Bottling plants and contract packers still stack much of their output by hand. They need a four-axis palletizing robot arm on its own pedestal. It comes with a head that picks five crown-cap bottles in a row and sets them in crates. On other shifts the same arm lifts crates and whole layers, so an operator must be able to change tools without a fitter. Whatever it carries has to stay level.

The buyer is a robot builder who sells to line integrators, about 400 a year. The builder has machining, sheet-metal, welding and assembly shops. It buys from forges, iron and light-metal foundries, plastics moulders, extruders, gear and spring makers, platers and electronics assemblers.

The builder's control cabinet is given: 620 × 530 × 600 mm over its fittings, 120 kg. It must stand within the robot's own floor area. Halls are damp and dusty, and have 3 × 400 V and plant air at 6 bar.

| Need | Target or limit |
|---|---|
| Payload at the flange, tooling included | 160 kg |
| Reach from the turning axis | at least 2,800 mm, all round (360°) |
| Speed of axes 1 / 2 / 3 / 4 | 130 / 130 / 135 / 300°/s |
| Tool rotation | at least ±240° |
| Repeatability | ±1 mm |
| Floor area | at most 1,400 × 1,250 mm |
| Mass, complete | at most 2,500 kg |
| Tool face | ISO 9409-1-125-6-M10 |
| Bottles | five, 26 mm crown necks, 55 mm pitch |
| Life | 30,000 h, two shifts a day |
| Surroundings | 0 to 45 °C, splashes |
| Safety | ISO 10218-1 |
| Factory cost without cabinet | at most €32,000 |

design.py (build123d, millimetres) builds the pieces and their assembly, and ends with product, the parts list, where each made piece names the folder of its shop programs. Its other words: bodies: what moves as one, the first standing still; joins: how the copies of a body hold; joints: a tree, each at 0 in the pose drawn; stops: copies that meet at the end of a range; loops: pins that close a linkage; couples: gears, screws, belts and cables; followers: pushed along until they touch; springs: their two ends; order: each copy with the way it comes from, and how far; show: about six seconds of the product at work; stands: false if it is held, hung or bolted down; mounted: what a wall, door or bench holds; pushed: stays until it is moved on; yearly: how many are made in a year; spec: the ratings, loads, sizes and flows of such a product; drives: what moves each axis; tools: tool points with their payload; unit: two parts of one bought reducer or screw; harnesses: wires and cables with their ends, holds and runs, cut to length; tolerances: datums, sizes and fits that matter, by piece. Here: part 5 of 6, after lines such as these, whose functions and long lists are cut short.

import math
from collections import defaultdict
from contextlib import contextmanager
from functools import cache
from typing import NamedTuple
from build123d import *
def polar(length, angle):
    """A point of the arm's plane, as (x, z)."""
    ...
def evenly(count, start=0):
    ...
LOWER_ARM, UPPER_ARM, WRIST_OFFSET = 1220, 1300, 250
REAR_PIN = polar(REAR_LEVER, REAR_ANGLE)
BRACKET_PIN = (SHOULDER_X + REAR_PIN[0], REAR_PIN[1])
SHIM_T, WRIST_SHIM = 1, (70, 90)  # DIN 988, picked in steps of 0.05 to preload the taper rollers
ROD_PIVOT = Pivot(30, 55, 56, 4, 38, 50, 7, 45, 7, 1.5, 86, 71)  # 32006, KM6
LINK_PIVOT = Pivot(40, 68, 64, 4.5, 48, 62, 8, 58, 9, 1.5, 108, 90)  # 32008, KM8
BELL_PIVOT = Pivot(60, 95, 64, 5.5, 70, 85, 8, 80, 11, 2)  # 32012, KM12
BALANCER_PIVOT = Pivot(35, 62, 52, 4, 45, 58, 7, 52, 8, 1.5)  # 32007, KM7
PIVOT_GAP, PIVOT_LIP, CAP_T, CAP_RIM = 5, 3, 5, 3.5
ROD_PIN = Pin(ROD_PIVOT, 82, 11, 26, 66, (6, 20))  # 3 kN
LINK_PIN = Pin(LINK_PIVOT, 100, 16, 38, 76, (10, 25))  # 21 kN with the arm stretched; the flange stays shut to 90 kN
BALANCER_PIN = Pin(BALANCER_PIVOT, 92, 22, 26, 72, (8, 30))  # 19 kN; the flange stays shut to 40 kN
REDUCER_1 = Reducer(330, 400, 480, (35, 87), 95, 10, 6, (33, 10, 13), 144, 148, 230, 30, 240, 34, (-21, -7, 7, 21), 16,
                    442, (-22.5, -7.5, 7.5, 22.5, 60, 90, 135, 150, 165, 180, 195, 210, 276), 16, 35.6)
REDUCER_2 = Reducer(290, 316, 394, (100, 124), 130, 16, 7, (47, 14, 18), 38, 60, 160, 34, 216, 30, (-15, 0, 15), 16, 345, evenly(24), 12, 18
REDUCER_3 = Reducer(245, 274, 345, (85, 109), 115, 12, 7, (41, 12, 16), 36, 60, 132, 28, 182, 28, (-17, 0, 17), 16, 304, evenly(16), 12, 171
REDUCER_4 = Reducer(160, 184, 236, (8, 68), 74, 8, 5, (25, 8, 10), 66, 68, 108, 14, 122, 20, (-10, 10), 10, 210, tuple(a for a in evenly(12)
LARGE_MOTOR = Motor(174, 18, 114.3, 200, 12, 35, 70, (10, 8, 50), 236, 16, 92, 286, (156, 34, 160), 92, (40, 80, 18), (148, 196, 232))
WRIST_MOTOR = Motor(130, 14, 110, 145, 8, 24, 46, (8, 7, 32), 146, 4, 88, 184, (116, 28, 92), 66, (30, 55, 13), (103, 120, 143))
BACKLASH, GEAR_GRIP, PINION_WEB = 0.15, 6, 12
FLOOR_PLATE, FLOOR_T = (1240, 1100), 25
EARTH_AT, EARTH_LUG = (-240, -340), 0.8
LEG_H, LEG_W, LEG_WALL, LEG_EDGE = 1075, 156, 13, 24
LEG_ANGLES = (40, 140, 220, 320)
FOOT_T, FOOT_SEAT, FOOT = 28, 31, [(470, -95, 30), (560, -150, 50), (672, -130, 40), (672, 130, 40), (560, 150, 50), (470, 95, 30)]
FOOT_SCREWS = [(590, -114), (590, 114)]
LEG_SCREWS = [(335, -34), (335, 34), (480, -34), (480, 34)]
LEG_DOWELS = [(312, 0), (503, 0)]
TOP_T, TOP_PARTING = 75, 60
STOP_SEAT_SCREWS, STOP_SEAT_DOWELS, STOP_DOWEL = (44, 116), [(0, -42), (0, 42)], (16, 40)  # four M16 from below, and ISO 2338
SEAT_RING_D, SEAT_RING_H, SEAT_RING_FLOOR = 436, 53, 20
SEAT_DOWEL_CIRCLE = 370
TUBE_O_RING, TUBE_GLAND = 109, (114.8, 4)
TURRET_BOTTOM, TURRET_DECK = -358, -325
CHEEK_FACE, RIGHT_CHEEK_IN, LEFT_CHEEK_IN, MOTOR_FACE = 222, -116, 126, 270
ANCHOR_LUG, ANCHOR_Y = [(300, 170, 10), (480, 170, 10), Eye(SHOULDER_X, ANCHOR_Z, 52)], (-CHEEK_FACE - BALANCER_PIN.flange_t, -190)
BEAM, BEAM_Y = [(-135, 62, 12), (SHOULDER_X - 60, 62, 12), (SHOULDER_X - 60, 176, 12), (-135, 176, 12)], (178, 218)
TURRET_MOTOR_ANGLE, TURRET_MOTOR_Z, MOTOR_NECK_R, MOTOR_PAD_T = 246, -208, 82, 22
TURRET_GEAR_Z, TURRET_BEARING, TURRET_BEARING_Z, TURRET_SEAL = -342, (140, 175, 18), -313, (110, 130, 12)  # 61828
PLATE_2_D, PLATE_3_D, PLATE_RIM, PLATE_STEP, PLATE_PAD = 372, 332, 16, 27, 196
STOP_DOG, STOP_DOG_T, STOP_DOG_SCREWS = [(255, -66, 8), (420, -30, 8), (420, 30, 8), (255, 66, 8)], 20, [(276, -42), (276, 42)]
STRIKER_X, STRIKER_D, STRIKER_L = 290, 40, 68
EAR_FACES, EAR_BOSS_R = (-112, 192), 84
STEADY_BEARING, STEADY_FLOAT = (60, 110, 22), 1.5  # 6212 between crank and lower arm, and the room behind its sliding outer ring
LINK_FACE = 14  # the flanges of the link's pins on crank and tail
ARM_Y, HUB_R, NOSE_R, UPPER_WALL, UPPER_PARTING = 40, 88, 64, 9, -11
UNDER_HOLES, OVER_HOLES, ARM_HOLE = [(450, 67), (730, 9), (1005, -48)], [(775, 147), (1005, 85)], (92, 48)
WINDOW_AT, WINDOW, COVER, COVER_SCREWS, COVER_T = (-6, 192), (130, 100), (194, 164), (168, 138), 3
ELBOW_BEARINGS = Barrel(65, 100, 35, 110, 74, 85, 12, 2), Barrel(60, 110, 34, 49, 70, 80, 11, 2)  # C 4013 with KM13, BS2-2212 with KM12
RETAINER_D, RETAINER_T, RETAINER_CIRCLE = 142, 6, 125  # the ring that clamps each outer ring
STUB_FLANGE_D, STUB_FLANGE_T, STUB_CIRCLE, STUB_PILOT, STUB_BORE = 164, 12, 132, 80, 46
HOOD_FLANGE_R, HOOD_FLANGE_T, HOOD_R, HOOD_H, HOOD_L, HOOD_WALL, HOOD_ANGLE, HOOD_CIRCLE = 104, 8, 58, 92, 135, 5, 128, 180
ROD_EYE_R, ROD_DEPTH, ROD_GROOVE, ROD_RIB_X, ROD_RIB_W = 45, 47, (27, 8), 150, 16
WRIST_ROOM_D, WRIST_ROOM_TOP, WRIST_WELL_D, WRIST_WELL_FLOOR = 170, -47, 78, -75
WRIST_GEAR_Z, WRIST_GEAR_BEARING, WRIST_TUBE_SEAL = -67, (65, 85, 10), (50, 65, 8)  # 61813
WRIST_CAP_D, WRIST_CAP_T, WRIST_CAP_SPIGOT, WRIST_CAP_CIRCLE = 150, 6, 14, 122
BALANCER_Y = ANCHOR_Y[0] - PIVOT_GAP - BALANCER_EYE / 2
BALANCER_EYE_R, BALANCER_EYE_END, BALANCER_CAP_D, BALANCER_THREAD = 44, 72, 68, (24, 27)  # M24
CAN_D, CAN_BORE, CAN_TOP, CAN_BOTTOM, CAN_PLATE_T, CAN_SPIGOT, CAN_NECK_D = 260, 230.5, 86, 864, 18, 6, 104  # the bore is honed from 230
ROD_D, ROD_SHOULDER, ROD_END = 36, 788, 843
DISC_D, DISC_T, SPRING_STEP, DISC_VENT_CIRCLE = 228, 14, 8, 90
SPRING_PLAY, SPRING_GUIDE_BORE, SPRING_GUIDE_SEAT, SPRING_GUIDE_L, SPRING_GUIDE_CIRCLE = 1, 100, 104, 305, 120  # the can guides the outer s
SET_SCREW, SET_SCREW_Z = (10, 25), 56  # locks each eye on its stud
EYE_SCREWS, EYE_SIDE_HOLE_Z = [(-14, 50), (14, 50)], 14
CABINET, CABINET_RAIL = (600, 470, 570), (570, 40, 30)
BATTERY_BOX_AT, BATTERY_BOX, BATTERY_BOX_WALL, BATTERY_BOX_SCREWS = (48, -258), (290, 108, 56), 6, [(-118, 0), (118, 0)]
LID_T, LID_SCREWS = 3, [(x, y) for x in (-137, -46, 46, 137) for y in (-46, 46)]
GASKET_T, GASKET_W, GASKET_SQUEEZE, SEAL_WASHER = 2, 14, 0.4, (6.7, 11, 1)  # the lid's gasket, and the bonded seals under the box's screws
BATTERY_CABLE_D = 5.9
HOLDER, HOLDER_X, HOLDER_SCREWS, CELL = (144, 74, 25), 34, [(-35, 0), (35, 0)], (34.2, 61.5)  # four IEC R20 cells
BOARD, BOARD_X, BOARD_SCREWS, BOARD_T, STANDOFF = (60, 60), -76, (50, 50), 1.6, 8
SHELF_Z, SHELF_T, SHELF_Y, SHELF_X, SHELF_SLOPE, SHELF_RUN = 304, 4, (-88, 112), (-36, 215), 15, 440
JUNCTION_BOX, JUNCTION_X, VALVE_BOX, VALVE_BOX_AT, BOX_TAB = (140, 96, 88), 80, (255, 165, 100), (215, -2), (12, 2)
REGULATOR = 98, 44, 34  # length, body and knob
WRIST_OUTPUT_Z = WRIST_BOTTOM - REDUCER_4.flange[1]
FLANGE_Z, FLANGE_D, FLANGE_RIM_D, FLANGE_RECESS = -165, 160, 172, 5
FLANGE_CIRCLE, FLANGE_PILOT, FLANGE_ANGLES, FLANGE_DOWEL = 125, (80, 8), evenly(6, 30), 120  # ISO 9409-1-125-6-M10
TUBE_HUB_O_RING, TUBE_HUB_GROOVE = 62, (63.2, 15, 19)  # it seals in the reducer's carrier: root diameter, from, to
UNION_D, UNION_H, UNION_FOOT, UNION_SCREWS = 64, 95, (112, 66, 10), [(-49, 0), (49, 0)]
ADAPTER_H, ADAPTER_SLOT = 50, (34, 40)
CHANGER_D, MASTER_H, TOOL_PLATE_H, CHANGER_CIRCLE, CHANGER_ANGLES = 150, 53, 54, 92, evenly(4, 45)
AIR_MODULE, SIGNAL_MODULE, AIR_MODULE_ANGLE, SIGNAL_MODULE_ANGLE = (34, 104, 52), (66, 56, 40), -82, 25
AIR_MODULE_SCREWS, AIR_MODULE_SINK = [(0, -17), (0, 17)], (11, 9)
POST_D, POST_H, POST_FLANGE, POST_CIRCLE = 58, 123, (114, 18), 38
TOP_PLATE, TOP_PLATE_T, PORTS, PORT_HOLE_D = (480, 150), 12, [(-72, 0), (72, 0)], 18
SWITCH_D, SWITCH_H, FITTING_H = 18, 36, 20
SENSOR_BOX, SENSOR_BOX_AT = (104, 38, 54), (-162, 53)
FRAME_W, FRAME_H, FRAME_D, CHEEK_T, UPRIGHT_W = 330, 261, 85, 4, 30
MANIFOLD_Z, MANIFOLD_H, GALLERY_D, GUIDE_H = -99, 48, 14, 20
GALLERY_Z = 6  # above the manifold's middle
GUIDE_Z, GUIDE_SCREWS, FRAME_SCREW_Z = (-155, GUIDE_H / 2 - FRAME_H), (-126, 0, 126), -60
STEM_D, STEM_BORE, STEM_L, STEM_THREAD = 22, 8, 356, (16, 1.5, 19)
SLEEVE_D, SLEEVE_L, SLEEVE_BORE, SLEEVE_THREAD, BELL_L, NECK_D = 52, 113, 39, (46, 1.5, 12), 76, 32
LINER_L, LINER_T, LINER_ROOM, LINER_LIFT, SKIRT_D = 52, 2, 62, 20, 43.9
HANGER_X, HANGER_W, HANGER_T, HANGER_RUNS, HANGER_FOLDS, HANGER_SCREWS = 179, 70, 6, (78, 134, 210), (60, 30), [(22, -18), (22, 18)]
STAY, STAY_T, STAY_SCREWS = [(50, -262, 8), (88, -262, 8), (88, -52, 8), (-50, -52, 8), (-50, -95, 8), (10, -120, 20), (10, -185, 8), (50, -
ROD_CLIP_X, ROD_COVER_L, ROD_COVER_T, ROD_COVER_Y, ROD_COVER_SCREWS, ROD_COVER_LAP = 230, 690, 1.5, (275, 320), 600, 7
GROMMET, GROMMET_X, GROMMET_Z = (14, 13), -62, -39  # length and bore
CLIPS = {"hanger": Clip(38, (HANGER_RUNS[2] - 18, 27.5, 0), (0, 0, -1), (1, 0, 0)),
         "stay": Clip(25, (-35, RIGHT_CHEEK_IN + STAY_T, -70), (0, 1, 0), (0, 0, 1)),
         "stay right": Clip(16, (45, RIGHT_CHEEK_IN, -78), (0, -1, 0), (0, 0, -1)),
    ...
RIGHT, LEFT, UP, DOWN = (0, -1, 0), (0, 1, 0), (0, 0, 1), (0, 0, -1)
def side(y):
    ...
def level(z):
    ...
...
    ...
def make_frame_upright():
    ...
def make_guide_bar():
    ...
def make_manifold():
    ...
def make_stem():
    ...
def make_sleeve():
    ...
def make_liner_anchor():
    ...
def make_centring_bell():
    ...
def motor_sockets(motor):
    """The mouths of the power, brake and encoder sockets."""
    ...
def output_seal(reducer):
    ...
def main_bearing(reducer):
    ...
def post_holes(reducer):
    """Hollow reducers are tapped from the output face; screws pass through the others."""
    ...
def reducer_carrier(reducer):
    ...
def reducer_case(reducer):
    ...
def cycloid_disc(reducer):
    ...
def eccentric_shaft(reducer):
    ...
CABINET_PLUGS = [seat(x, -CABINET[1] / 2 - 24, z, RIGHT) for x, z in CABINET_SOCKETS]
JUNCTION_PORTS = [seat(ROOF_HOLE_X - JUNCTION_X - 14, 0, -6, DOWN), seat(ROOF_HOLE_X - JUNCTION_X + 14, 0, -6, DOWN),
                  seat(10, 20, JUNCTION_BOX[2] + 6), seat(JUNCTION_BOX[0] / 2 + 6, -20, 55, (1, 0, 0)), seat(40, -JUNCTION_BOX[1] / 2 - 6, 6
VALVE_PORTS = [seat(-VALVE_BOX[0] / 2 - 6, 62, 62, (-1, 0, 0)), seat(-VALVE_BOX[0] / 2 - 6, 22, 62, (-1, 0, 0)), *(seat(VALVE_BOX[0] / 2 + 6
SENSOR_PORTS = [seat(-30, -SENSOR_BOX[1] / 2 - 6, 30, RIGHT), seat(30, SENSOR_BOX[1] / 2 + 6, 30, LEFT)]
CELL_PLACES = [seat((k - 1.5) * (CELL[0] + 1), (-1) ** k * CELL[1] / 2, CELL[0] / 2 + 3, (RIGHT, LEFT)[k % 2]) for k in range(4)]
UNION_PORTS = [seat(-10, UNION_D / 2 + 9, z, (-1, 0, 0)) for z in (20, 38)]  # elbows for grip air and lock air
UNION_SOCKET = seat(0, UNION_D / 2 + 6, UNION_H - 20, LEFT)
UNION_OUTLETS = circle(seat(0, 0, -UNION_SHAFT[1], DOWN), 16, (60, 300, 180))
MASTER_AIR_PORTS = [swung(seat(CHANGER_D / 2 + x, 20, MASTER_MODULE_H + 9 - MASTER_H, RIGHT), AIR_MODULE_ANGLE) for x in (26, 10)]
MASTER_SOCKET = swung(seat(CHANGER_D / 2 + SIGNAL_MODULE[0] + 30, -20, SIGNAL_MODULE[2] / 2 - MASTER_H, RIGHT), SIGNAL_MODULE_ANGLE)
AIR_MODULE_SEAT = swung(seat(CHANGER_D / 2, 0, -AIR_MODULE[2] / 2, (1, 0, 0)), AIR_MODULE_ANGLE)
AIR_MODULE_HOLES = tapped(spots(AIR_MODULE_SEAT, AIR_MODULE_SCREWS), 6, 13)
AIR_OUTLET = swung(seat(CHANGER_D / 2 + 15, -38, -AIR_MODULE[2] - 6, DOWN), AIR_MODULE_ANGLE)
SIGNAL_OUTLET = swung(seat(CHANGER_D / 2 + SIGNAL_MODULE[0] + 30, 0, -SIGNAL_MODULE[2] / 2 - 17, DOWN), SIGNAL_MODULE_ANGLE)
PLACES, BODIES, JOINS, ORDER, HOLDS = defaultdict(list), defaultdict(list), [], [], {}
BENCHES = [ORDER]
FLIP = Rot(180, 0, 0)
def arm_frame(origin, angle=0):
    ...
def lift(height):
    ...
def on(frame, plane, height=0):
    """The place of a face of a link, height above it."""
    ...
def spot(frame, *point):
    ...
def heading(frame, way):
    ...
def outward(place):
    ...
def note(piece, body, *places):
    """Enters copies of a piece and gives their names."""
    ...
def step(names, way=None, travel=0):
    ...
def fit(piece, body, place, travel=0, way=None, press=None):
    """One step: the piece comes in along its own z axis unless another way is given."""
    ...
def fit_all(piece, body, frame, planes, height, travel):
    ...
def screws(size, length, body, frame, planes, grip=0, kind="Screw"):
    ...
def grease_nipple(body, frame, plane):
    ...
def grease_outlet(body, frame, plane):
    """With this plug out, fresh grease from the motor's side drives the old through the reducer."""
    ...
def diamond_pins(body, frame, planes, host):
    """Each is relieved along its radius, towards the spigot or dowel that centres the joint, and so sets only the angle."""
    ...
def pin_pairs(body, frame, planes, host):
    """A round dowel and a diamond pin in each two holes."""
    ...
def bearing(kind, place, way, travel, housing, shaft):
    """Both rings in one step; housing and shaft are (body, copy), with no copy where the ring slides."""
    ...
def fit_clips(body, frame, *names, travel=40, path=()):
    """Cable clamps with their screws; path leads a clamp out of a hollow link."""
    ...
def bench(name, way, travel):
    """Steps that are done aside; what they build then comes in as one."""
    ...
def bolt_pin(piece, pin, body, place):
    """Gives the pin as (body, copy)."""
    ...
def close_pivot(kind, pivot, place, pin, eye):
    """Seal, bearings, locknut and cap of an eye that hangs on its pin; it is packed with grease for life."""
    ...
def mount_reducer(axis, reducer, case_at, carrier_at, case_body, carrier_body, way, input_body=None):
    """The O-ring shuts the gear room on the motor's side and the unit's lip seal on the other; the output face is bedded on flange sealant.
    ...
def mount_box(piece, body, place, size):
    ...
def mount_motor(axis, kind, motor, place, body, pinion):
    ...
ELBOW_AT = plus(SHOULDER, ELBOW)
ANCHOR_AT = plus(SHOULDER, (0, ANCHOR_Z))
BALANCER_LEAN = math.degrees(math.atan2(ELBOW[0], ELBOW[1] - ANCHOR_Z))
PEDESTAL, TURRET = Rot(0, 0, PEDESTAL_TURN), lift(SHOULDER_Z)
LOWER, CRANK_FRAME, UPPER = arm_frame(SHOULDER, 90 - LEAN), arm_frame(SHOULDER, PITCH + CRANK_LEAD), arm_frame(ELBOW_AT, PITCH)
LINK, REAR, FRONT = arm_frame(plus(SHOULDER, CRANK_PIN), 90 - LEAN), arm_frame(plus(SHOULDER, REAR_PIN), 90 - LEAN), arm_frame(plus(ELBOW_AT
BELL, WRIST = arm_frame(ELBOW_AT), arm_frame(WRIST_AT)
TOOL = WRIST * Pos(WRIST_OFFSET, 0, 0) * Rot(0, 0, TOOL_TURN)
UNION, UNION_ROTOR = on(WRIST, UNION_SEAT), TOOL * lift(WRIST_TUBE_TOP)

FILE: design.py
CAN, PISTON = Pos(0, BALANCER_Y, 0) * arm_frame(ELBOW_AT, 180 - BALANCER_LEAN), Pos(0, BALANCER_Y, 0) * arm_frame(ANCHOR_AT, -BALANCER_LEAN)
HANGER, BOX = PEDESTAL * Pos(HANGER_X, 0, FLOOR_T + LEG_H) * Rot(0, 180, 0), on(TURRET, BOX_SEAT)
HOOD = on(BELL, HOOD_SEAT) * Rot(0, 0, -HOOD_ANGLE)
SHELF = UPPER * lift(SHELF_Z)
JUNCTION, VALVES = SHELF * Pos(JUNCTION_X, ARM_Y, SHELF_T), SHELF * SHELF_RAMP * Pos(*VALVE_BOX_AT, SHELF_T)
AIR_SET = on(JUNCTION, JUNCTION_PORTS[3])
MASTER = TOOL * lift(FLANGE_Z - ADAPTER_H)
COUPLING = MASTER * lift(-MASTER_H)
FRAME = COUPLING * lift(-TOOL_PLATE_H - POST_H - TOP_PLATE_T)
SENSORS = FRAME * Pos(*SENSOR_BOX_AT, TOP_PLATE_T)


def build_pedestal():
    fit("Floor plate", "base", PEDESTAL)
    fit("Controller", "base", PEDESTAL * lift(FLOOR_T), 100)
    screws(10, 20, "base", PEDESTAL, spots(level(FLOOR_T), CABINET_SCREWS), 5)
    fit("Earth screw", "base", PEDESTAL * Pos(*EARTH_AT, FLOOR_T + EARTH_LUG), 30)
    legs = [PEDESTAL * Rot(0, 0, angle) * lift(FLOOR_T) for angle in LEG_ANGLES]
    top = PEDESTAL * lift(FLOOR_T + LEG_H)
    ring, case = top * lift(TOP_T), TURRET * lift(TURRET_BOTTOM - REDUCER_1.flange[1])
    with bench("pedestal", UP, 700):
        fit("Pedestal top", "base", top)
        pin_pairs("base", top, on_legs(UNDERSIDE, LEG_DOWELS), "Pedestal top-1")
        for leg in legs:
            fit("Leg", "base", leg, 100, DOWN)
            screws(20, 80, "base", leg, spots(LEG_TOP, LEG_SCREWS), TOP_T - 21)
        JOINS.extend([name, "Pedestal top-1", "press"] for name in fit_all("Stop dowel", "base", top, spots(STOP_PAD, STOP_SEAT_DOWELS), -STOP_DOWEL[1] / 2, 50))
        fit("Stop seat", "base", on(top, STOP_PAD), 40)
        screws(16, 100, "base", top, spots(STOP_PAD_BELOW, grid(*STOP_SEAT_SCREWS)))
        fit("Swing stop", "swing stop", on(top, SWING_SEAT, SWING_FLOOR), 40)
        fit("Swing stop screw", "base", on(top, SWING_SEAT), 100)
        pin_pairs("base", top, circle(level(TOP_T), SEAT_DOWEL_CIRCLE, (0, 180)), "Pedestal top-1")
        with bench("seat ring", UP, 100):
            fit("Seat ring", "base", ring)
            with bench("cable tube", DOWN, 220):
                fit("Turret cable tube", "base", ring)
                fit("Cable tube O ring", "base", ring * lift(TUBE_GLAND[1] / 2), 220, press="Turret cable tube-1")  # stretched on, and squeezed by a fifth
            screws(6, 16, "base", ring, CABLE_TUBE[1].at)
        mount_reducer(1, REDUCER_1, case, ring * lift(SEAT_RING_FLOOR), "turret", "base", UP, "turret gear")
        screws(16, 120, "base", top, post_screws(UNDERSIDE, REDUCER_1))
        fit("Cable hanger", "base", HANGER, 30)
        screws(8, 20, "base", HANGER, spots(level(HANGER_T), HANGER_SCREWS))
        fit_clips("base", HANGER * HANGER_STRIP.frame(2), "hanger")
    for leg in legs:
        screws(20, 55, "base", leg, spots(level(FOOT_SEAT), FOOT_SCREWS))
    fit("Turret gear", "turret gear", TURRET * lift(TURRET_GEAR_Z) * Rot(0, 0, TURRET_MOTOR_ANGLE), 100)
    PLACES["Reducer 1 input"][0] = case * Rot(0, 0, TURRET_MOTOR_ANGLE)
    screws(6, 12, "turret gear", PLACES["Turret gear"][0], gear_screws(level(GEAR_GRIP), REDUCER_1))
    bearing("Turret gear bearing", TURRET * lift(TURRET_BEARING_Z), UP, 80, ("turret", None), ("turret gear", "Reducer 1 input-1"))


def build_turret():
    with bench("turret", UP, 150):
        fit("Turret", "turret", TURRET)
        fit("Turret seal", "turret", TURRET * lift(TURRET_BEARING_Z + TURRET_BEARING[2] + 2 + TURRET_SEAL[2]) * FLIP, 100, press="Turret-1")
        with bench("stop dog", DOWN, 40):
            fit("Stop dog", "turret", TURRET * lift(TURRET_BOTTOM - STOP_DOG_T))
            JOINS.append([fit("Stop striker", "turret", on(TURRET, TURRET_SOLE, 1) * Pos(STRIKER_X, 0, 0), 40), "Stop dog-1", "weld"])  # MAG fillet, all round below
        screws(16, 40, "turret", TURRET, spots(TURRET_SOLE, STOP_DOG_SCREWS), STOP_DOG_T)
        for at in TURRET_PAD_SEATS:
            fit("Stop pad", "turret", on(TURRET, at), 30)
        grease_nipple("turret", TURRET, TURRET_NIPPLE)
        screws(8, 12, "turret", TURRET, STOP_BLOCK_SEATS)
    deck = case_screws(level(TURRET_SCREW_SEAT), REDUCER_1)
    fit_all("Screw M16x55", "turret", TURRET, [at for at in deck if at.origin.Y < BEAM_Y[0]], 0, 750)
    ORDER.append({"put": note("Screw M16x55", "turret", *(on(TURRET, at) for at in deck if at.origin.Y > BEAM_Y[0])), "path": [[0, 0, 80], [0, 150, 0]]})
    mount_motor(1, "Servo", LARGE_MOTOR, on(TURRET, TURRET_MOTOR_SEAT), "turret", "Turret pinion")
    stay = on(TURRET, side(RIGHT_CHEEK_IN + STAY_T))
    fit("Cable stay", "turret", stay, 600, UP)
    screws(8, 20, "turret", TURRET, [seat(x, RIGHT_CHEEK_IN, z, LEFT) for x, z in STAY_SCREWS], STAY_T)
    fit_clips("turret", TURRET, *STAY_CLIPS, "cheek", "post")
    fit("Battery box", "turret", BOX, 40)
    fit_all("Sealing washer", "turret", BOX, spots(BOX_FLOOR, BATTERY_BOX_SCREWS), -SEAL_WASHER[2], 60)
    screws(6, 20, "turret", BOX, spots(BOX_FLOOR, BATTERY_BOX_SCREWS))
    fit("Cable gland", "turret", on(BOX, BOX_GLAND), 20)
    holder = on(BOX, BOX_FLOOR) * Pos(HOLDER_X, 0, 0)
    fit("Battery holder", "turret", holder, 60)
    screws(3, 10, "turret", holder, spots(level(3), HOLDER_SCREWS))
    step(cells := note("Cell", "turret", *(on(holder, at) for at in CELL_PLACES)), LEFT, 60)
    JOINS.extend([cell, "Battery holder-1", "snap"] for cell in cells)
    fit_all("Standoff", "turret", BOX, spots(BOX_FLOOR, BOARD_POSTS), 0, 60)
    fit("Battery board", "turret", on(BOX, BOX_FLOOR, STANDOFF) * Pos(BOARD_X, 0, 0), 60)
    screws(3, 6, "turret", BOX, spots(BOX_FLOOR, BOARD_POSTS), STANDOFF + BOARD_T)


def build_shoulder():
    with bench("lower arm", (1, 0, 0), 900):
        fit("Lower arm", "lower arm", LOWER)
        for at in LOWER_PAD_SEATS:
            fit("Stop pad", "lower arm", on(LOWER, at), 30)
        for at in BUFFER_SEATS:
            fit("Stop buffer", "lower arm", on(LOWER, at), 30)
        grease_outlet("lower arm", LOWER, ARM_OUTLET)
        with bench("crank", LEFT, 150):
            fit("Crank", "crank", CRANK_FRAME)
            fit("Crank spigot", "crank", on(CRANK_FRAME, SPIGOT_SEAT), 60, press="Crank-1")
            bearing("Steady bearing", on(LOWER, STEADY_SEAT, -STEADY_BEARING[2]), RIGHT, 60, ("lower arm", None), ("crank", "Crank spigot-1"))
            bolt_pin("Link pin", LINK_PIN, "crank", on(CRANK_FRAME, CRANK_PIN_SEAT))
            grease_outlet("crank", CRANK_FRAME, CRANK_OUTLET)
    for axis, reducer, cheek, frame, link, plate, length in ((2, REDUCER_2, RIGHT_CHEEK_SEAT, LOWER, "Lower arm", "Right motor plate", 140), (3, REDUCER_3, LEFT_CHEEK_SEAT, CRANK_FRAME, "Crank", "Left motor plate", 120)):
        case, way, body = on(TURRET, cheek, -reducer.flange[1]), tuple(cheek.z_dir), link.lower()
        carrier = on(frame, seat(0, case.position.Y, 0, way))
        diamond_pins(body, carrier, circle(level(0), reducer.post_circle, (0,)), f"{link}-1")
        mount_reducer(axis, reducer, case, carrier, "turret", body, way)
        screws(16, length, body, carrier, post_holes(reducer).at, -16)
        fit(plate, "turret", on(TURRET, cheek), 40)
        screws(12, 60, "turret", TURRET, case_screws(cheek, reducer), PLATE_RIM)
        grease_nipple("turret", on(TURRET, cheek), plate_nipple(reducer))
        mount_motor(axis, "Servo", LARGE_MOTOR, on(TURRET, cheek, MOTOR_FACE - CHEEK_FACE) * Rot(0, 0, 180 * (axis - 2)), "turret", f"Reducer {axis} input")


def build_elbow():
    """The locknuts go in through the arm's window, and a hook spanner reaches them through the hole in its hub."""
    kinds = "Elbow floating", "Elbow"
    with bench("upper arm", list(LOWER.x_axis.direction), 400):
        fit("Upper arm", "upper arm", UPPER)
        for at, size, kind in zip(HUB_SEATS, ELBOW_BEARINGS, kinds):
            bearing(f"{kind} bearing", on(UPPER, at, -RETAINER_T - size.width), tuple(at.z_dir), 60, ("upper arm", "Upper arm-1"), ("lower arm", None))
            fit("Elbow retainer", "upper arm", on(UPPER, at, -RETAINER_T), 30)
            screws(6, 20, "upper arm", UPPER, retainer_screws(at), kind="Sunk screw")
    for at, size, kind, shaft in zip(EAR_SEATS, ELBOW_BEARINGS, kinds, ("Right elbow shaft", "Left elbow shaft")):
        fit(shaft, "lower arm", on(LOWER, at), 140)
        screws(10, 30, "lower arm", LOWER, circle(at, STUB_CIRCLE, evenly(8)), STUB_FLANGE_T)
        nut = on(LOWER, at, STUB_SHOULDER - size.width) * FLIP
        ORDER.append({"put": note(f"{kind} locknut", "lower arm", nut),
                      "path": [[0, round(ARM_Y - nut.position.Y), 0], spot(Rot(*UPPER.orientation), WINDOW_AT[0], 0, WINDOW_AT[1]), [0, -200, 0]]})
    pins = ("crank", "Link pin-1"), bolt_pin("Link pin", LINK_PIN, "upper arm", on(UPPER, TAIL_SEAT))
    link = fit("Curved link", "link", LINK, 88, heading(TURRET, (-1, 15, 0)))
    for x, pin in zip((0, LOWER_ARM), pins):
        close_pivot("Link", LINK_PIVOT, on(LINK, seat(x, LINK_FACE, 0, LEFT)), pin, ("link", link))


def build_wrist():
    axis = WRIST * Pos(WRIST_OFFSET, 0, 0)
    gear = axis * lift(WRIST_GEAR_Z)
    with bench("wrist", (1, 0, 0), 250):
        fit("Wrist housing", "wrist", WRIST)
        fit("Wrist tube seal", "wrist", on(WRIST, WRIST_GEAR_SEAT, -WRIST_GEAR_BEARING[2] - 2 - WRIST_TUBE_SEAL[2]), 80, press="Wrist housing-1")
        with bench("wrist gearing", DOWN, 100):
            mount_reducer(4, REDUCER_4, axis * lift(WRIST_OUTPUT_Z), TOOL * lift(WRIST_OUTPUT_Z), "wrist", "tool", DOWN, "wrist gear")
            fit("Wrist gear", "wrist gear", gear, 50)
            screws(6, 12, "wrist gear", gear, gear_screws(level(GEAR_GRIP), REDUCER_4))
            bearing("Wrist gear bearing", axis * lift(WRIST_ROOM_TOP), UP, 30, ("wrist", None), ("wrist gear", "Reducer 4 input-1"))
        screws(8, 80, "wrist", WRIST, case_screws(WRIST_SOLE, REDUCER_4), REDUCER_4.flange[1] - REDUCER_4.flange[0])
        with bench("tool flange", DOWN, 180):
            fit("Tool flange", "tool", TOOL * lift(FLANGE_Z))
            diamond_pins("tool", TOOL * lift(FLANGE_Z), circle(UNDERSIDE, FLANGE_CIRCLE, (FLANGE_DOWEL,)), "Tool flange-1")
            fit("Wrist cable tube", "tool", TOOL * lift(WRIST_OUTPUT_Z), 40)
            screws(4, 12, "tool", TOOL * lift(FLANGE_Z), TOOL_FLANGE[1].at, -TOOL_FLANGE[1].sink[1])
            fit("Wrist tube O ring", "tool", TOOL * lift(WRIST_OUTPUT_Z + sum(TUBE_HUB_GROOVE[1:]) / 2), 140, press="Wrist cable tube-1")  # stretched into its groove
            diamond_pins("tool", TOOL, circle(level(WRIST_OUTPUT_Z), REDUCER_4.post_circle, (0,)), "Tool flange-1")
        screws(10, 20, "tool", TOOL * lift(FLANGE_Z), post_screws(UNDERSIDE, REDUCER_4), -11)  # they grip to 2400 N m
        mount_motor(4, "Wrist servo", WRIST_MOTOR, on(WRIST, WRIST_MOTOR_SEAT) * Rot(0, 0, 90), "wrist", "Wrist pinion")
        grease_nipple("wrist", WRIST, WRIST_NIPPLE)
        screws(8, 12, "wrist", WRIST, [WRIST_BOSS_SCREW])
    fit("Wrist shaft", "upper arm", on(UPPER, seat(UPPER_ARM, 0, 0, LEFT)), 380)
    screws(8, 35, "upper arm", UPPER, SHAFT_SCREW_SEATS, -13)
    for at in WRIST_CAP_SEATS:
        fit("Wrist seal", "wrist", on(WRIST, at, -WRIST_SEAT_DEPTH), 60, press="Wrist housing-1")
        bearing("Wrist bearing", on(WRIST, at, -WRIST_CAP_SPIGOT - SHIM_T) * FLIP, tuple(at.z_dir), 60, ("wrist", None), ("upper arm", "Wrist shaft-1"))
        fit("Wrist shim", "wrist", on(WRIST, at, -WRIST_CAP_SPIGOT - SHIM_T), 60)
        fit("Wrist cap", "wrist", on(WRIST, at), 30)
        screws(6, 20, "wrist", WRIST, circle(at, WRIST_CAP_CIRCLE, evenly(6)), WRIST_CAP_T, "Sunk screw")


def build_levelling():
    horn_pin, bracket_pin = bolt_pin("Rod pin", ROD_PIN, "wrist", on(WRIST, HORN_SEAT)), bolt_pin("Rod pin", ROD_PIN, "turret", on(TURRET, BRACKET_SEAT))
    fit("Front rod", "front rod", FRONT, 100, LEFT)
    with bench("bell crank", LEFT, 160):
        fit("Bell crank", "bell crank", BELL)
        front_pin, rear_pin = [bolt_pin("Rod pin", ROD_PIN, "bell crank", on(BELL, at)) for at in (BELL_FRONT_SEAT, BELL_REAR_SEAT)]
        fit("Pin cap", "bell crank", on(BELL, BELL_CAP_SEAT), 40)
        screws(4, 12, "bell crank", BELL, cap_screws(BELL_CAP_SEAT, ROD_PIVOT), CAP_T, "Sunk screw")
    shaft = on(BELL, seat(0, EAR_FACES[1] + BELL_BEARING_START, 0, LEFT))
    fit("Bell crank seal", "bell crank", shaft * lift(-BELL_PIVOT.seal_w - 1), 120, press="Bell crank-1")
    bearing("Bell crank bearing", shaft, LEFT, 120, ("bell crank", "Bell crank-1"), ("lower arm", "Left elbow shaft-1"))
    fit("Bell crank locknut", "lower arm", shaft * lift(BELL_PIVOT.width), 40)
    fit("Bell crank spacer", "bell crank", shaft * lift(BELL_PIVOT.width), 40)
    fit("Bell crank outer seal", "bell crank", on(BELL, HOOD_SEAT, -1) * FLIP, 30, LEFT, "Bell crank spacer-1")
    fit("Rear rod", "rear rod", REAR, 100, LEFT)
    for bar, frame, (_, eyes), pins in (("Front rod", FRONT, FRONT_ROD, (front_pin, horn_pin)), ("Rear rod", REAR, REAR_ROD, (bracket_pin, rear_pin))):
        for (x, y, way), pin in zip(eyes, pins):
            close_pivot("Rod", ROD_PIVOT, on(frame, seat(x, y, 0, (0, way, 0))), pin, (bar.lower(), f"{bar}-1"))


def build_balancer():
    """Closed in a press, with both eyes screwed home and locked. To hang it or take it off, the arm stands upright and two M10 x 70 screws
    in the can's head jack the disc down 7 mm, until the eyes are as far apart as their pins; they then make way for the plugs."""
    anchor = bolt_pin("Balancer pin", BALANCER_PIN, "turret", on(TURRET, ANCHOR_SEAT))
    foot, disc = CAN * lift(CAN_BOTTOM - CAN_PLATE_T) * FLIP, PISTON * lift(ROD_SHOULDER + DISC_T + 2 * SPRING_STEP)
    with bench("balancer", RIGHT, 120):
        fit("Can head", "balancer can", CAN)
        JOINS.append([fit("Can tube", "balancer can", CAN * lift(CAN_TOP + CAN_PLATE_T), 30), "Can head-1", "weld"])  # MAG, all round
        with bench("spring pack", outward(CAN), 900):
            fit("Balancer rod", "balancer rod", PISTON)
            fit("Spring disc", "balancer rod", disc * FLIP, 80, outward(PISTON))
            fit("Rod nut", "balancer rod", disc, 40)
            BENCHES[-1].append({"put": note("Guide band", "balancer rod", disc * FLIP), "in_place": "wound"})
        fit("Outer spring", "balancer can", foot * lift(CAN_SPIGOT), 900, outward(CAN))
        fit("Inner spring", "balancer can", foot * lift(CAN_SPIGOT + SPRING_STEP), 900, outward(CAN))
        with bench("can foot", outward(CAN), SPRING_GUIDE_L + 60):
            fit("Can foot", "balancer can", foot)
            fit("Spring guide", "balancer can", foot * lift(CAN_SPIGOT + SPRING_STEP), 30)
            screws(6, 50, "balancer can", foot, CAN_FOOT[2].at)
            fit("Guide bush", "balancer can", foot * lift(-CAN_PLATE_T), 120, outward(CAN), "Can foot-1")
            fit("Rod wiper", "balancer can", foot * lift(WIPER_FLOOR - CAN_PLATE_T) * FLIP, 20, press="Guide bush-1")
            grease_nipple("balancer can", foot * lift(-CAN_PLATE_T), BUSH_NIPPLE)
        screws(8, 35, "balancer can", foot, CAN_FOOT[1].at)
        fit("Can eye", "balancer can", CAN, 40, outward(PISTON))
        fit("Rod eye", "balancer rod", PISTON, 40, outward(CAN))
        screws(6, 12, "balancer can", CAN, spots(EYE_FACE, EYE_SCREWS))
        for body, eye in (("balancer can", CAN), ("balancer rod", PISTON)):
            fit_all("Eye set screw", body, eye, EYE_LOCK.at, STUD_R + SET_SCREW[1] - BALANCER_EYE_R, 50)
    eye_face = seat(0, ANCHOR_Y[0] - BALANCER_Y, 0, RIGHT)
    close_pivot("Balancer", BALANCER_PIVOT, on(CAN, eye_face), ("lower arm", "Right elbow shaft-1"), ("balancer can", "Can eye-1"))
    close_pivot("Balancer", BALANCER_PIVOT, on(PISTON, eye_face), anchor, ("balancer rod", "Rod eye-1"))
    fit_all("Jacking plug", "balancer can", CAN, CAN_EYEBOLTS.at, 0, 30)

def build_gripper():
    flange = TOOL * lift(FLANGE_Z)
    with bench("changer adapter", DOWN, 40):
        fit("Changer adapter", "tool", flange)
        pin_pairs("tool", MASTER, circle(UNDERSIDE, FLANGE_CIRCLE, MASTER_DOWELS), "Changer adapter-1")
    screws(10, 50, "tool", flange, ADAPTER[1].at, -13)
    fit("Grommet", "tool", flange, 60, DOWN, "Changer adapter-1")
    fit("Changer master", "tool", MASTER, 40, DOWN)
    screws(10, 60, "tool", COUPLING, circle(UNDERSIDE, CHANGER_CIRCLE, CHANGER_ANGLES), -11)
    with bench("bottle head", DOWN, 60):
        JOINS.append([fit("Changer tool plate", "tool", COUPLING), "Changer master-1", "snap"])  # a piston drives the balls behind the race and air frees them
        fit("Changer air module", "tool", COUPLING, 20, outward(on(COUPLING, AIR_MODULE_SEAT)))
        screws(6, 35, "tool", COUPLING, AIR_MODULE_HOLES.at, AIR_MODULE[0] - AIR_MODULE_SINK[1])
        diamond_pins("tool", COUPLING * lift(-TOOL_PLATE_H), circle(UNDERSIDE, CHANGER_CIRCLE, POST_DOWELS), "Changer tool plate-1")
        fit("Gripper post", "tool", COUPLING * lift(-TOOL_PLATE_H), 30, DOWN)
        screws(10, 35, "tool", COUPLING * lift(-TOOL_PLATE_H), circle(UNDERSIDE, CHANGER_CIRCLE, CHANGER_ANGLES), POST_FLANGE[1])
        pin_pairs("tool", FRAME * lift(TOP_PLATE_T), circle(UNDERSIDE, POST_CIRCLE, POST_DOWELS), "Gripper post-1")
        with bench("gripper frame", DOWN, 30):
            fit("Manifold", "tool", FRAME * lift(MANIFOLD_Z))
            for at, turn in zip(MANIFOLD_ENDS, (0, 180)):
                end = on(FRAME * lift(MANIFOLD_Z), at)
                fit("Gallery plug", "tool", lift(GALLERY_Z) * end, 20)
                fit("Frame upright", "tool", FRAME * Rot(0, 0, turn) * Pos(UPRIGHT_X, 0, -FRAME_H / 2), 30, outward(end))
                screws(6, 35, "tool", end, spots(level(UPRIGHT_W - 7), [(y, 0) for _, y in UPRIGHT_SCREWS]))
            for piece, port in zip(("Air fitting", "Pressure switch"), PORTS):
                fit(piece, "tool", FRAME * Pos(*port, MANIFOLD_Z + MANIFOLD_H / 2), 100)
            fit("Gripper plate", "tool", FRAME, 30)
            screws(8, 30, "tool", FRAME, spots(level(TOP_PLATE_T), TOP_PLATE_SCREWS))
            mount_box("Sensor box", "tool", SENSORS, SENSOR_BOX)
        screws(8, 30, "tool", FRAME, circle(UNDERSIDE, POST_CIRCLE, CHANGER_ANGLES))
        for z in GUIDE_Z:
            fit("Guide bar", "tool", FRAME * lift(z), FRAME_H + z + 30, DOWN)
        for turn in (0, 180):
            cheek = on(FRAME * Rot(0, 0, turn), seat(0, -FRAME_D / 2, 0, RIGHT))
            fit("Frame plate", "tool", cheek, 60)
            screws(5, 16, "tool", cheek, spots(level(CHEEK_T), FRAME_SCREWS))
        stems = [FRAME * Pos(x, y, MANIFOLD_Z - MANIFOLD_H / 2) for x, y in STEMS]
        for piece, height, travel in (("Stem", 0, 200), ("Sleeve", -STEM_L, 50), ("Liner", LINER_Z - STEM_L, 100), ("Liner anchor", SLEEVE_END + LINER_ROOM - STEM_L, 120),
                                      ("Centring bell", -STEM_L - SLEEVE_L, BELL_L)):
            step(note(piece, "tool", *(stem * lift(height) for stem in stems)), DOWN, travel)


def build_covers():
    fit("Valve shelf", "upper arm", SHELF, 40)
    screws(8, 20, "upper arm", UPPER, SHELF_SEATS, SHELF_T)
    screws(8, 20, "upper arm", UPPER, RAMP_SEATS, SHELF_T)
    mount_box("Junction box", "upper arm", JUNCTION, JUNCTION_BOX)
    fit("Air regulator", "upper arm", AIR_SET, 15)
    mount_box("Valve box", "upper arm", VALVES, VALVE_BOX)
    fit_clips("rear rod", REAR, *ROD_CLIPS)
    fit_clips("bell crank", BELL, "bell crank")
    fit_clips("upper arm", UPPER, "elbow", "arm floor", travel=200)
    fit_clips("upper arm", UPPER, "arm wall", travel=130, path=[(0, 20, 0), (OVER_HOLES[1][0] - CLIPS["arm wall"].foot[0], 0, 0), (0, 0, 150)])
    fit_clips("upper arm", UPPER, *LOOP_CLIPS)
    step(note("Rotary union stator", "wrist", UNION) + note("Rotary union rotor", "tool", UNION_ROTOR), UP, 60)
    screws(6, 20, "wrist", UNION, spots(level(UNION_FOOT[2]), UNION_SCREWS))
    fit_clips("wrist", WRIST, "wrist", "union")
    fit("Rod cable cover", "rear rod", on(REAR, Plane((LOWER_ARM / 2, ROD_COVER_Y[0], -ROD_DEPTH / 2 - ROD_COVER_T), x_dir=LEFT, z_dir=UP)), 70, LEFT)
    for seats in ROD_COVER_SEATS:
        screws(5, 10, "rear rod", REAR, seats, ROD_COVER_T)
    fit("Cable hood", "bell crank", HOOD, 120)
    screws(10, 25, "bell crank", HOOD, circle(level(HOOD_FLANGE_T), HOOD_CIRCLE, HOOD_SCREW_ANGLES))  # 25 N m on the aluminium
    fit("Arm cover", "upper arm", on(UPPER, COVER_SEAT), 20)
    screws(6, 12, "upper arm", UPPER, spots(COVER_SEAT, grid(*COVER_SCREWS)), COVER_T)
    fit("Battery gasket", "turret", BOX * lift(BATTERY_BOX[2] - GASKET_SQUEEZE / 2), 30)
    lid = BOX * lift(BATTERY_BOX[2] + GASKET_T - GASKET_SQUEEZE)
    fit("Battery lid", "turret", lid, 30)
    screws(4, 12, "turret", lid, spots(level(LID_T), LID_SCREWS))


for build in (build_pedestal, build_turret, build_shoulder, build_elbow, build_wrist, build_levelling, build_balancer, build_gripper, build_covers):
    build()


# ================================================================ wiring
# Supply: 3 x 400 V, 15 kVA to the controller. Its two-channel stop circuit opens the contactor ahead of the servo amplifier and drops the brakes.
# 400 V from the amplifier: at 1.5 N m an ampere J1, J2 and J3 take 20 A each over 4 mm2, through a plug with three Han CC modules of four 40 A contacts.
# J4 takes 5.5 A over 1.5 mm2 and the 90 V brakes 0.5 A each, through a Han 18 EE plug with 16 A contacts. Each motor has its earth.
# The motor plugs have U, V, W and earth on 1, 2, 6 and the earth contact 3 (M23), or on 1, 2, 3 and the earth contact 4 (M17).
# 5 V, 0.3 A, two serial pairs and the 6 V back-up for each encoder, in one screened cable from the signal plug.
# The back-up comes from the battery board in a screened cable and is looped through on that plug's contacts, so the counts are kept with the controller unplugged; it only reads the cells' voltage.
# Every signal that lies beside a motor wire is inside a screen, earthed at the plug's hood, and a jacket for 600 V.
# 24 V, 1.5 A and six signals to the junction box, and from there to the valves and, through the slip ring, to the tool changer and the pressure switch. Plant air at 6 bar takes the same way.
# Through axis 1 wires, cables and hose lie loose and greased in their sleeve, clamped untwisted at the middle of the range; 600 mm of them lie along the axis.
def socket(copy, kind, frame, at, leaves=None, **more):
    place = on(frame, at)
    return {"on": copy, "by": kind, "at": spot(place, 0, 0, 0), "out": outward(place), **({"exit": list(leaves)} if leaves else {}), **more}


def breakout(frame, at, along):
    return {"at": spot(frame, *at), "along": heading(frame, along)}


def run(start, length, end, *points, cover=None):
    via = [start, length, *points, end]
    return {"via": via, "cover": cover} if cover else via


def led(frame, *points):
    return [spot(frame, *at) for at in points]


def held(*names):
    return {name: HOLDS[name] for name in names}


def signal_cable(start, end, nets, first_pin=1):
    return {"kind": f"{len(nets)}x0.14 screened robot cable, twisted pairs", "d": 5.8, "from": start, "to": end,
            "cores": [[net, str(first_pin + k), str(k + 1), colour + " 0.5 mm2" * (k < 2), amps] for k, ((net, amps), colour) in enumerate(zip(nets, CORE_COLOURS))]}


def hose(start, end, outer=6):
    return {"kind": f"black PU hose {outer}x{outer - 2}", "d": outer, "from": start, "to": end}


def motor_ends(axis, copy, motor, plug, leaves):
    kind, number = copy.split("-")
    place = PLACES[f"{kind} housing"][int(number) - 1]
    parts = (("power", "housing", plug), ("brake", "housing", "M12 4"), ("encoder", "cap", "M12 8"))
    return {f"{name}{axis}": socket(f"{kind} {part}-{number}", by, place, at, way) for (name, part, by), at, way in zip(parts, motor_sockets(motor), leaves)}


def motor_wires(axis, size, amps, plug):
    u, v, w, earth = POWER_PINS[plug]
    cores = [("U", "power", u, f"{size} mm2 black", amps), ("V", "power", v, f"{size} mm2 brown", amps), ("W", "power", w, f"{size} mm2 grey", amps), ("PE", "power", earth, f"{size} mm2 green-yellow", 0),
             ("BK+", "brake", 1, "0.5 mm2 red", 0.5), ("BK-", "brake", 3, "0.5 mm2 blue", 0.5)]
    sources = [f"drives.{4 * axis - 3 + k}" if axis < 4 else f"brakes.{9 + k}" for k in range(4)] + [f"brakes.{2 * axis - 1 + k}" for k in range(2)]
    return [[f"{net}{axis}", source, f"{plug}{axis}.{pin}", f"{wire} PTFE flex 600 V", load] for source, (net, plug, pin, wire, load) in zip(sources, cores)]


def encoder_nets(axis):
    return [("+5V", 0.3), ("0V", 0.3), *((f"{net}{axis}", 0.02) for net in ("DATA+", "DATA-", "REQ+", "REQ-")), ("+6V", 0.01), ("GND", 0.01)]


def tool_wires(start, end):
    return [[net, f"{start}.{k}", f"{end}.{k}", f"AWG24 {colour} PTFE flex", amps] for k, ((net, amps), colour) in enumerate(zip(TOOL_NETS, CORE_COLOURS), 1)]


def sensor_cable(start, end, pins):
    """Supply on contacts 1 and 3 and the switched output on 4, as IEC 60947-5-2 has them."""
    cores = (("+24V", "1", "brown", 0.05), ("0V", "3", "blue", 0.05), ("RI1", "4", "black", 0.01))
    return {"kind": "3x0.25 cable", "d": 4.3, "from": start, "to": end, "cores": [[net, pin, *rest] for pin, (net, *rest) in zip(pins, cores)]}


POWER_PINS = {"M23 6": (1, 2, 6, 3), "M17 4": (1, 2, 3, 4)}
CORE_COLOURS = ("white", "brown", "green", "yellow", "grey", "pink", "blue", "red", "black", "violet")
# Each core of the battery's cable: net, pin on the board, contact of the signal plug
BACKUP_CORES = [*(core for axis in (1, 2, 3, 4) for core in (("+6V", axis, 8 * axis - 1), ("GND", 4 + axis, 8 * axis))), ("GND", 9, 42), ("SENSE", 10, 43)]
TOOL_NETS = [("+24V", 1.5), ("0V", 1.5), *((f"RO{k}", 0.2) for k in (1, 2, 3)), *((f"RI{k}", 0.01) for k in (1, 2, 3))]
FORWARD, BACK, LAST_CLIP = (1, 0, 0), (-1, 0, 0), f"Screw M6x8-{len(CLIPS)}"
ARM_HARNESS = {
    "name": "Arm", "after": LAST_CLIP,
    "ends": {"drives": socket("Controller-1", "heavy-duty 12", PEDESTAL, CABINET_PLUGS[0], UP, amps=40, keyed="coding pins"),
             "brakes": socket("Controller-1", "heavy-duty 18", PEDESTAL, CABINET_PLUGS[2], UP, amps=16, keyed="coding pins"),
             "signals": socket("Controller-1", "heavy-duty 46", PEDESTAL, CABINET_PLUGS[1], UP, amps=10, keyed="coding pins"),
             "plant air": {"by": "open", "at": spot(PEDESTAL, 20, -300, 200), "out": list(UP)},
             **motor_ends(1, "Servo-1", LARGE_MOTOR, "M23 6", (DOWN, FORWARD, BACK)), **motor_ends(2, "Servo-2", LARGE_MOTOR, "M23 6", [BACK] * 3),
             **motor_ends(3, "Servo-3", LARGE_MOTOR, "M23 6", [BACK] * 3), **motor_ends(4, "Wrist servo-1", WRIST_MOTOR, "M17 4", [LEFT] * 3),
             "battery": {"board": "Battery board-1", "ref": "J2", "fitted_in_place": True}, "jacket": {"by": "strip", "body": "turret", **breakout(on(BOX, BOX_GLAND), (0, 0, -20), DOWN)},
             "tool signals": socket("Junction box-1", "M12 8", JUNCTION, JUNCTION_PORTS[0]), "tool air": socket("Junction box-1", "fitting", JUNCTION, JUNCTION_PORTS[1])},
    "holds": {**held("hanger", *STAY_CLIPS, "cheek", "post", *ROD_CLIPS, "bell crank", "elbow", "arm floor", "wrist"),
              "gland": {"by": "Cable gland-1", **breakout(on(BOX, BOX_GLAND), (0, 0, 10), UP)},
              "cabinet fork": breakout(PEDESTAL, (-95, -285, 600), (0, 1, 3)), "turret fork": breakout(TURRET, (-14, -96, -30), UP),
              "right fork": breakout(TURRET, (32, -245, -170), RIGHT), "left fork": breakout(TURRET, (130, 240, -190), LEFT), "post fork": breakout(TURRET, (-40, 275, -112), (-3, 0, 2)),
              "fork 1": breakout(TURRET, (-10, -345, -165), (-3, -1, 0)), "fork 2": breakout(TURRET, (220, -390, -185), (4, -1, 1)), "fork 3": breakout(TURRET, (220, 380, -185), (4, 2, 1)),
              "elbow fork": breakout(UPPER, (-3, 67, 184), (3, 0, 4)), "fork 4": breakout(WRIST, (350, 30, 30), (1, -3, 3))},
    "runs": [run("drives", 268, "cabinet fork", cover="sleeve"), run("brakes", 315, "cabinet fork", cover="sleeve"), run("signals", 262, "cabinet fork", cover="sleeve"), run("plant air", 425, "cabinet fork"),
             run("cabinet fork", 744, "hanger", cover="conduit 28"),
             run("hanger", 822, "stay", *led(TURRET, (0, 0, -470), (-4, -25, -270), (-12, -75, -190)), cover="sleeve"),
             run("stay", 40, "turret fork", cover="sleeve"),
             run("turret fork", 195, "stay right", *led(TURRET, (25, -112, 20)), cover="sleeve"),
             run("stay right", 175, "right fork", *led(TURRET, (45, -165, -150)), cover="sleeve"),
             run("right fork", 115, "fork 1", cover="sleeve"), run("right fork", 255, "fork 2", cover="sleeve"),
             run("turret fork", 255, "stay left", *led(TURRET, (28, -85, 35)), cover="orange sleeve"),
             run("stay left", 385, "cheek", *led(TURRET, (90, -75, -210), (120, 40, -235)), cover="orange sleeve"),
             run("cheek", 60, "left fork", cover="sleeve"), run("left fork", 180, "fork 3", cover="sleeve"),
             run("left fork", 210, "post fork", *led(TURRET, (70, 290, -145)), cover="sleeve"), run("post fork", 112, "post", cover="sleeve"),
             run("post fork", 285, "gland", *led(TURRET, (-110, 290, -105), (-170, 295, -185))), run("gland", 30, "jacket"), run("jacket", 60, "battery"),
             run("post", 630, "rod foot", *led(TURRET, (BRACKET_PIN[0], 365, BRACKET_PIN[1])), cover="grey conduit 17"),
             run("rod foot", 761, "rod head", cover="sleeve"),
             run("rod head", 570, "bell crank", *led(BELL, (REAR_PIN[0], 365, REAR_PIN[1] - 15)), cover="grey conduit 17"),
             run("bell crank", 790, "elbow", *led(BELL, (-95, 358, 120), (-30, 375, 38), (0, 320, 0)), *led(UPPER, (0, 105, 0), (-25, 45, 20), (-62, 52, 85)), cover="sleeve"),
             run("elbow", 30, "elbow fork", cover="sleeve"), run("elbow fork", 102, "tool signals"), run("elbow fork", 150, "tool air"),
             run("elbow fork", 850, "arm floor", *led(UPPER, (120, 70, 225), (450, 50, 120)), cover="sleeve"),
             run("arm floor", 728, "wrist", *led(UPPER, (1180, 55, 20), (1290, 58, 50)), cover="sleeve"),
             run("wrist", 185, "fork 4", cover="sleeve"),
             *(run(f"fork {axis}", length, f"{plug}{axis}", cover="ties" if plug == "encoder" else "sleeve")
               for axis, lengths in enumerate(((180, 82, 300), (192, 190, 250), (196, 186, 255), (160, 135, 200)), 1) for plug, length in zip(("power", "brake", "encoder"), lengths))],
    "wires": [*(wire for axis in (1, 2, 3) for wire in motor_wires(axis, 4, 20, "M23 6")), *motor_wires(4, 1.5, 5.5, "M17 4"),
              *([net, f"battery.{pin}", f"jacket.{pin}", f"0.14 mm2 {colour}", 0.01] for (net, pin, _), colour in zip(BACKUP_CORES, CORE_COLOURS))],
    "cables": [*(signal_cable("signals", f"encoder{axis}", encoder_nets(axis), 8 * axis - 7) for axis in (1, 2, 3, 4)), signal_cable("signals", "tool signals", TOOL_NETS, 33),
               {"kind": "10x0.14 screened robot cable, twisted pairs", "d": BATTERY_CABLE_D, "from": "jacket", "to": "signals",
                "cores": [[net, str(pin), str(contact), colour, 0.01] for (net, pin, contact), colour in zip(BACKUP_CORES, CORE_COLOURS)]},
               hose("plant air", "tool air", 8)]}
AIR_LINES = ("grip", "lock")
TOOL_HARNESS = {
    "name": "Tool", "after": LAST_CLIP,
    "ends": {"box": socket("Junction box-1", "M12 8", JUNCTION, JUNCTION_PORTS[4], fitted_in_place=True), "slip ring": socket("Rotary union stator-1", "M12 8", UNION, UNION_SOCKET, BACK),
             **{f"{line} valve": socket("Valve box-1", "fitting", VALVES, at) for line, at in zip(AIR_LINES, VALVE_PORTS[2:])},
             **{f"{line} inlet": socket("Rotary union stator-1", "fitting", UNION, at) for line, at in zip(AIR_LINES, UNION_PORTS)}},
    "holds": {**held(*LOOP_CLIPS, "arm wall", "union"), "roof fork": breakout(UPPER, (745, 5, 175), (4, 3, -1)), "union fork": breakout(WRIST, (184, 38, -24), (3, 0, 1))},
    "runs": [run("box", 160, "loop start", *led(SHELF, (*LOOP_HOLE, 10))),
             run("loop start", 313, "loop end", *led(UPPER, (250, -80, 155)), cover="conduit 17"), run("loop end", 216, "shelf end", cover="conduit 17"),
             run("shelf end", 168, "roof fork", *led(UPPER, (670, -40, 172)), cover="conduit 17"), run("grip valve", 208, "roof fork"), run("lock valve", 205, "roof fork"),
             run("roof fork", 255, "arm wall", *led(UPPER, (OVER_HOLES[0][0], ARM_Y, OVER_HOLES[0][1])), cover="ties"),
             run("arm wall", 566, "union", *led(UPPER, (1180, 24, 25), (1290, 26, 52)), cover="sleeve"), run("union", 25, "union fork", cover="sleeve"),
             run("union fork", 64, "grip inlet"), run("union fork", 75, "lock inlet"), run("union fork", 115, "slip ring", cover="sleeve")],
    "wires": tool_wires("box", "slip ring"),
    "cables": [hose(f"{line} valve", f"{line} inlet") for line in AIR_LINES]}
CHANGER_HARNESS = {
    "name": "Changer", "after": "Valve box-1",
    "ends": {"slip ring": socket("Rotary union rotor-1", "lead", UNION_ROTOR, UNION_OUTLETS[2]), "changer": socket("Changer master-1", "M12 8", MASTER, MASTER_SOCKET, fitted_in_place=True),
             **{f"{line} outlet": socket("Rotary union rotor-1", "fitting", UNION_ROTOR, at) for line, at in zip(AIR_LINES, UNION_OUTLETS)},
             **{f"{line} port": socket("Changer master-1", "fitting", MASTER, at) for line, at in zip(AIR_LINES, MASTER_AIR_PORTS)}},
    "holds": {"grommet": {"by": "Grommet-1", **breakout(TOOL * lift(FLANGE_Z), (GROMMET_X, 0, GROMMET_Z), BACK)},
              "tube fork": breakout(UNION_ROTOR, (0, 0, -55), DOWN), "changer fork": breakout(MASTER, (*polar(122, -125), -4), (5, -1, 0))},
    "runs": [*(run(start, 45, "tube fork") for start in ("slip ring", "grip outlet", "lock outlet")), run("tube fork", 175, "grommet", *led(TOOL, (0, 0, -150)), cover="sleeve"),
             run("grommet", 170, "changer fork", *led(MASTER, (*polar(128, -160), 6)), cover="brown sleeve"),
             run("changer fork", 110, "grip port"), run("changer fork", 110, "lock port"), run("changer fork", 365, "changer", *led(MASTER, (*polar(135, -80), -8), (*polar(165, -35), -20)), cover="brown sleeve")],
    "wires": tool_wires("slip ring", "changer"),
    "cables": [hose(f"{line} outlet", f"{line} port") for line in AIR_LINES]}
SHORT_HARNESSES = [
    {"name": "Earth", "ends": {"cabinet": socket("Controller-1", "lead", PEDESTAL, seat(EARTH_AT[0], -CABINET[1] / 2, FLOOR_T + 70, RIGHT)),
                               "plate": {"on": "Earth screw-1", "by": "ring M6", "at": spot(PEDESTAL, *EARTH_AT, FLOOR_T), "out": heading(PEDESTAL, LEFT), "row": list(UP)}},
     "runs": [run("cabinet", 125, "plate")], "wires": [["PE", "cabinet.1", "plate.1", "AWG10 green-yellow", 0]]},
    {"name": "Valve lead", "ends": {"box": socket("Junction box-1", "M12 8", JUNCTION, JUNCTION_PORTS[2], heading(JUNCTION, FORWARD)), "valves": socket("Valve box-1", "M12 8", VALVES, VALVE_PORTS[0])},
     "runs": [run("box", 200, "valves")], "cables": [signal_cable("box", "valves", TOOL_NETS)]},
    {"name": "Valve air", "ends": {"regulator": socket("Air regulator-1", "fitting", AIR_SET, level(REGULATOR[0])), "valves": socket("Valve box-1", "fitting", VALVES, VALVE_PORTS[1])},
     "runs": [run("regulator", 61, "valves")], "cables": [hose("regulator", "valves", 8)]},
    {"name": "Gripper air", "after": "Guide bar-1",
     "ends": {"changer": socket("Changer air module-1", "fitting", COUPLING, AIR_OUTLET), "manifold": socket("Air fitting-1", "fitting", PLACES["Air fitting"][0], level(FITTING_H))},
     "runs": [run("changer", 232, "manifold", *led(FRAME, (*PORTS[0], TOP_PLATE_T)))], "cables": [hose("changer", "manifold")]},
    {"name": "Gripper sensor", "after": "Guide bar-1",
     "ends": {"changer": socket("Changer tool plate-1", "lead", COUPLING, SIGNAL_OUTLET), "box": socket("Sensor box-1", "M12 4", SENSORS, SENSOR_PORTS[0], heading(SENSORS, FORWARD))},
     "runs": [run("changer", 470, "box", *led(FRAME, (120, 10, 70), (20, -48, 30), (-72, -32, 36)), cover="green sleeve")], "cables": [sensor_cable("changer", "box", "123")]},
    {"name": "Switch lead", "after": "Guide bar-1",
     "ends": {"box": socket("Sensor box-1", "M8 4", SENSORS, SENSOR_PORTS[1], heading(SENSORS, FORWARD)), "switch": socket("Pressure switch-1", "M8 4", PLACES["Pressure switch"][0], level(SWITCH_H))},
     "runs": [run("box", 280, "switch", *led(FRAME, (30, 62, 50), (*PORTS[1], TOP_PLATE_T)))], "cables": [sensor_cable("box", "switch", "134")]},
    {"name": "Cell leads", "after": "Battery board-1",
     "ends": {"holder": socket("Battery holder-1", "lead", PLACES["Battery holder"][0], seat(-HOLDER[0] / 2, -15, HOLDER[2] - 4, BACK)), "board": {"board": "Battery board-1", "ref": "J1"}},
     "runs": [run("holder", 45, "board", cover="twisted")], "wires": [["VBAT", "holder.1", "board.1", "AWG24 red", 0.25], ["GND", "holder.2", "board.2", "AWG24 black", 0.25]]}]


def placed(piece, shape):
    return [place * shape for place in PLACES[piece]]


if __name__ == "__main__":
    assembly = Compound(children=[
        *placed("Floor plate", make_floor_plate()),  # Floor plate
        *placed("Leg", make_leg()),  # Leg
        *placed("Pedestal top", make_pedestal_top()),  # Pedestal top
        *placed("Seat ring", make_seat_ring()),  # Seat ring
        *placed("Turret cable tube", make_turret_cable_tube()),  # Turret cable tube
        *placed("Turret gear", make_turret_gear()),  # Turret gear
        *placed("Turret", make_turret()),  # Turret
        *placed("Stop dog", make_stop_dog()),  # Stop dog
        *placed("Stop striker", make_stop_striker()),  # Stop striker
        *placed("Stop seat", make_stop_seat()),  # Stop seat
        *placed("Swing stop", make_swing_stop()),  # Swing stop
        *placed("Turret pinion", make_turret_pinion()),  # Turret pinion
        *placed("Battery box", make_battery_box()),  # Battery box
        *placed("Battery lid", make_battery_lid()),  # Battery lid
        *placed("Battery gasket", make_battery_gasket()),  # Battery gasket
        *placed("Battery board", make_battery_board()),  # Battery board
        *placed("Lower arm", make_lower_arm()),  # Lower arm
        *placed("Crank", make_crank()),  # Crank
        *placed("Crank spigot", make_crank_spigot()),  # Crank spigot
        *placed("Right motor plate", make_right_motor_plate()),  # Right motor plate
        *placed("Left motor plate", make_left_motor_plate()),  # Left motor plate
        *placed("Upper arm", make_upper_arm()),  # Upper arm
        *placed("Right elbow shaft", make_right_elbow_shaft()),  # Right elbow shaft
        *placed("Left elbow shaft", make_left_elbow_shaft()),  # Left elbow shaft
        *placed("Elbow retainer", make_elbow_retainer()),  # Elbow retainer
        *placed("Link pin", make_link_pin()),  # Link pin
        *placed("Curved link", make_curved_link()),  # Curved link
        *placed("Link cap", make_link_cap()),  # Link cap
        *placed("Wrist housing", make_wrist_housing()),  # Wrist housing
        *placed("Wrist gear", make_wrist_gear()),  # Wrist gear
        *placed("Wrist pinion", make_wrist_pinion()),  # Wrist pinion
        *placed("Tool flange", make_tool_flange()),  # Tool flange
        *placed("Wrist cable tube", make_wrist_cable_tube()),  # Wrist cable tube
        *placed("Wrist shaft", make_wrist_shaft()),  # Wrist shaft
        *placed("Wrist cap", make_wrist_cap()),  # Wrist cap
        *placed("Rod pin", make_rod_pin()),  # Rod pin
        *placed("Front rod", make_front_rod()),  # Front rod
        *placed("Rear rod", make_rear_rod()),  # Rear rod
        *placed("Rod cap", make_rod_cap()),  # Rod cap
        *placed("Pin cap", make_pin_cap()),  # Pin cap
        *placed("Bell crank", make_bell_crank()),  # Bell crank
        *placed("Bell crank spacer", make_bell_crank_spacer()),  # Bell crank spacer
        *placed("Cable hood", make_cable_hood()),  # Cable hood
        *placed("Can head", make_can_head()),  # Can head
        *placed("Can tube", make_can_tube()),  # Can tube
        *placed("Can foot", make_can_foot()),  # Can foot
        *placed("Guide bush", make_guide_bush()),  # Guide bush
        *placed("Balancer rod", make_balancer_rod()),  # Balancer rod
        *placed("Spring disc", make_spring_disc()),  # Spring disc
        *placed("Outer spring", make_outer_spring()),  # Outer spring
        *placed("Inner spring", make_inner_spring()),  # Inner spring
        *placed("Spring guide", make_spring_guide()),  # Spring guide
        *placed("Can eye", make_can_eye()),  # Can eye
        *placed("Rod eye", make_rod_eye()),  # Rod eye
        *placed("Balancer cap", make_balancer_cap()),  # Balancer cap
        *placed("Balancer pin", make_balancer_pin()),  # Balancer pin
        *placed("Arm cover", make_arm_cover()),  # Arm cover
        *placed("Cable hanger", make_cable_hanger()),  # Cable hanger
        *placed("Cable stay", make_cable_stay()),  # Cable stay
        *placed("Rod cable cover", make_rod_cable_cover()),  # Rod cable cover
        *placed("Valve shelf", make_valve_shelf()),  # Valve shelf
        *placed("Changer adapter", make_changer_adapter()),  # Changer adapter
        *placed("Gripper post", make_gripper_post()),  # Gripper post
        *placed("Gripper plate", make_gripper_plate()),  # Gripper plate
        *placed("Frame upright", make_frame_upright()),  # Frame upright
        *placed("Manifold", make_manifold()),  # Manifold
        *placed("Guide bar", make_guide_bar()),  # Guide bar
        *placed("Frame plate", make_frame_plate()),  # Frame plate
        *placed("Stem", make_stem()),  # Stem
        *placed("Sleeve", make_sleeve()),  # Sleeve
        *placed("Liner anchor", make_liner_anchor()),  # Liner anchor
        *placed("Centring bell", make_centring_bell()),  # Centring bell

        *placed("Reducer 1 case", reducer_case(REDUCER_1)),  # Reducer 1 case
        *placed("Reducer 1 carrier", reducer_carrier(REDUCER_1)),  # Reducer 1 carrier
        *placed("Reducer 1 main bearing", main_bearing(REDUCER_1)),  # Reducer 1 main bearing
        *placed("Reducer 1 seal", output_seal(REDUCER_1)),  # Reducer 1 seal
        *placed("Reducer 1 cycloid disc", cycloid_disc(REDUCER_1)),  # Reducer 1 cycloid disc
        *placed("Reducer 1 eccentric shaft", eccentric_shaft(REDUCER_1)),  # Reducer 1 eccentric shaft
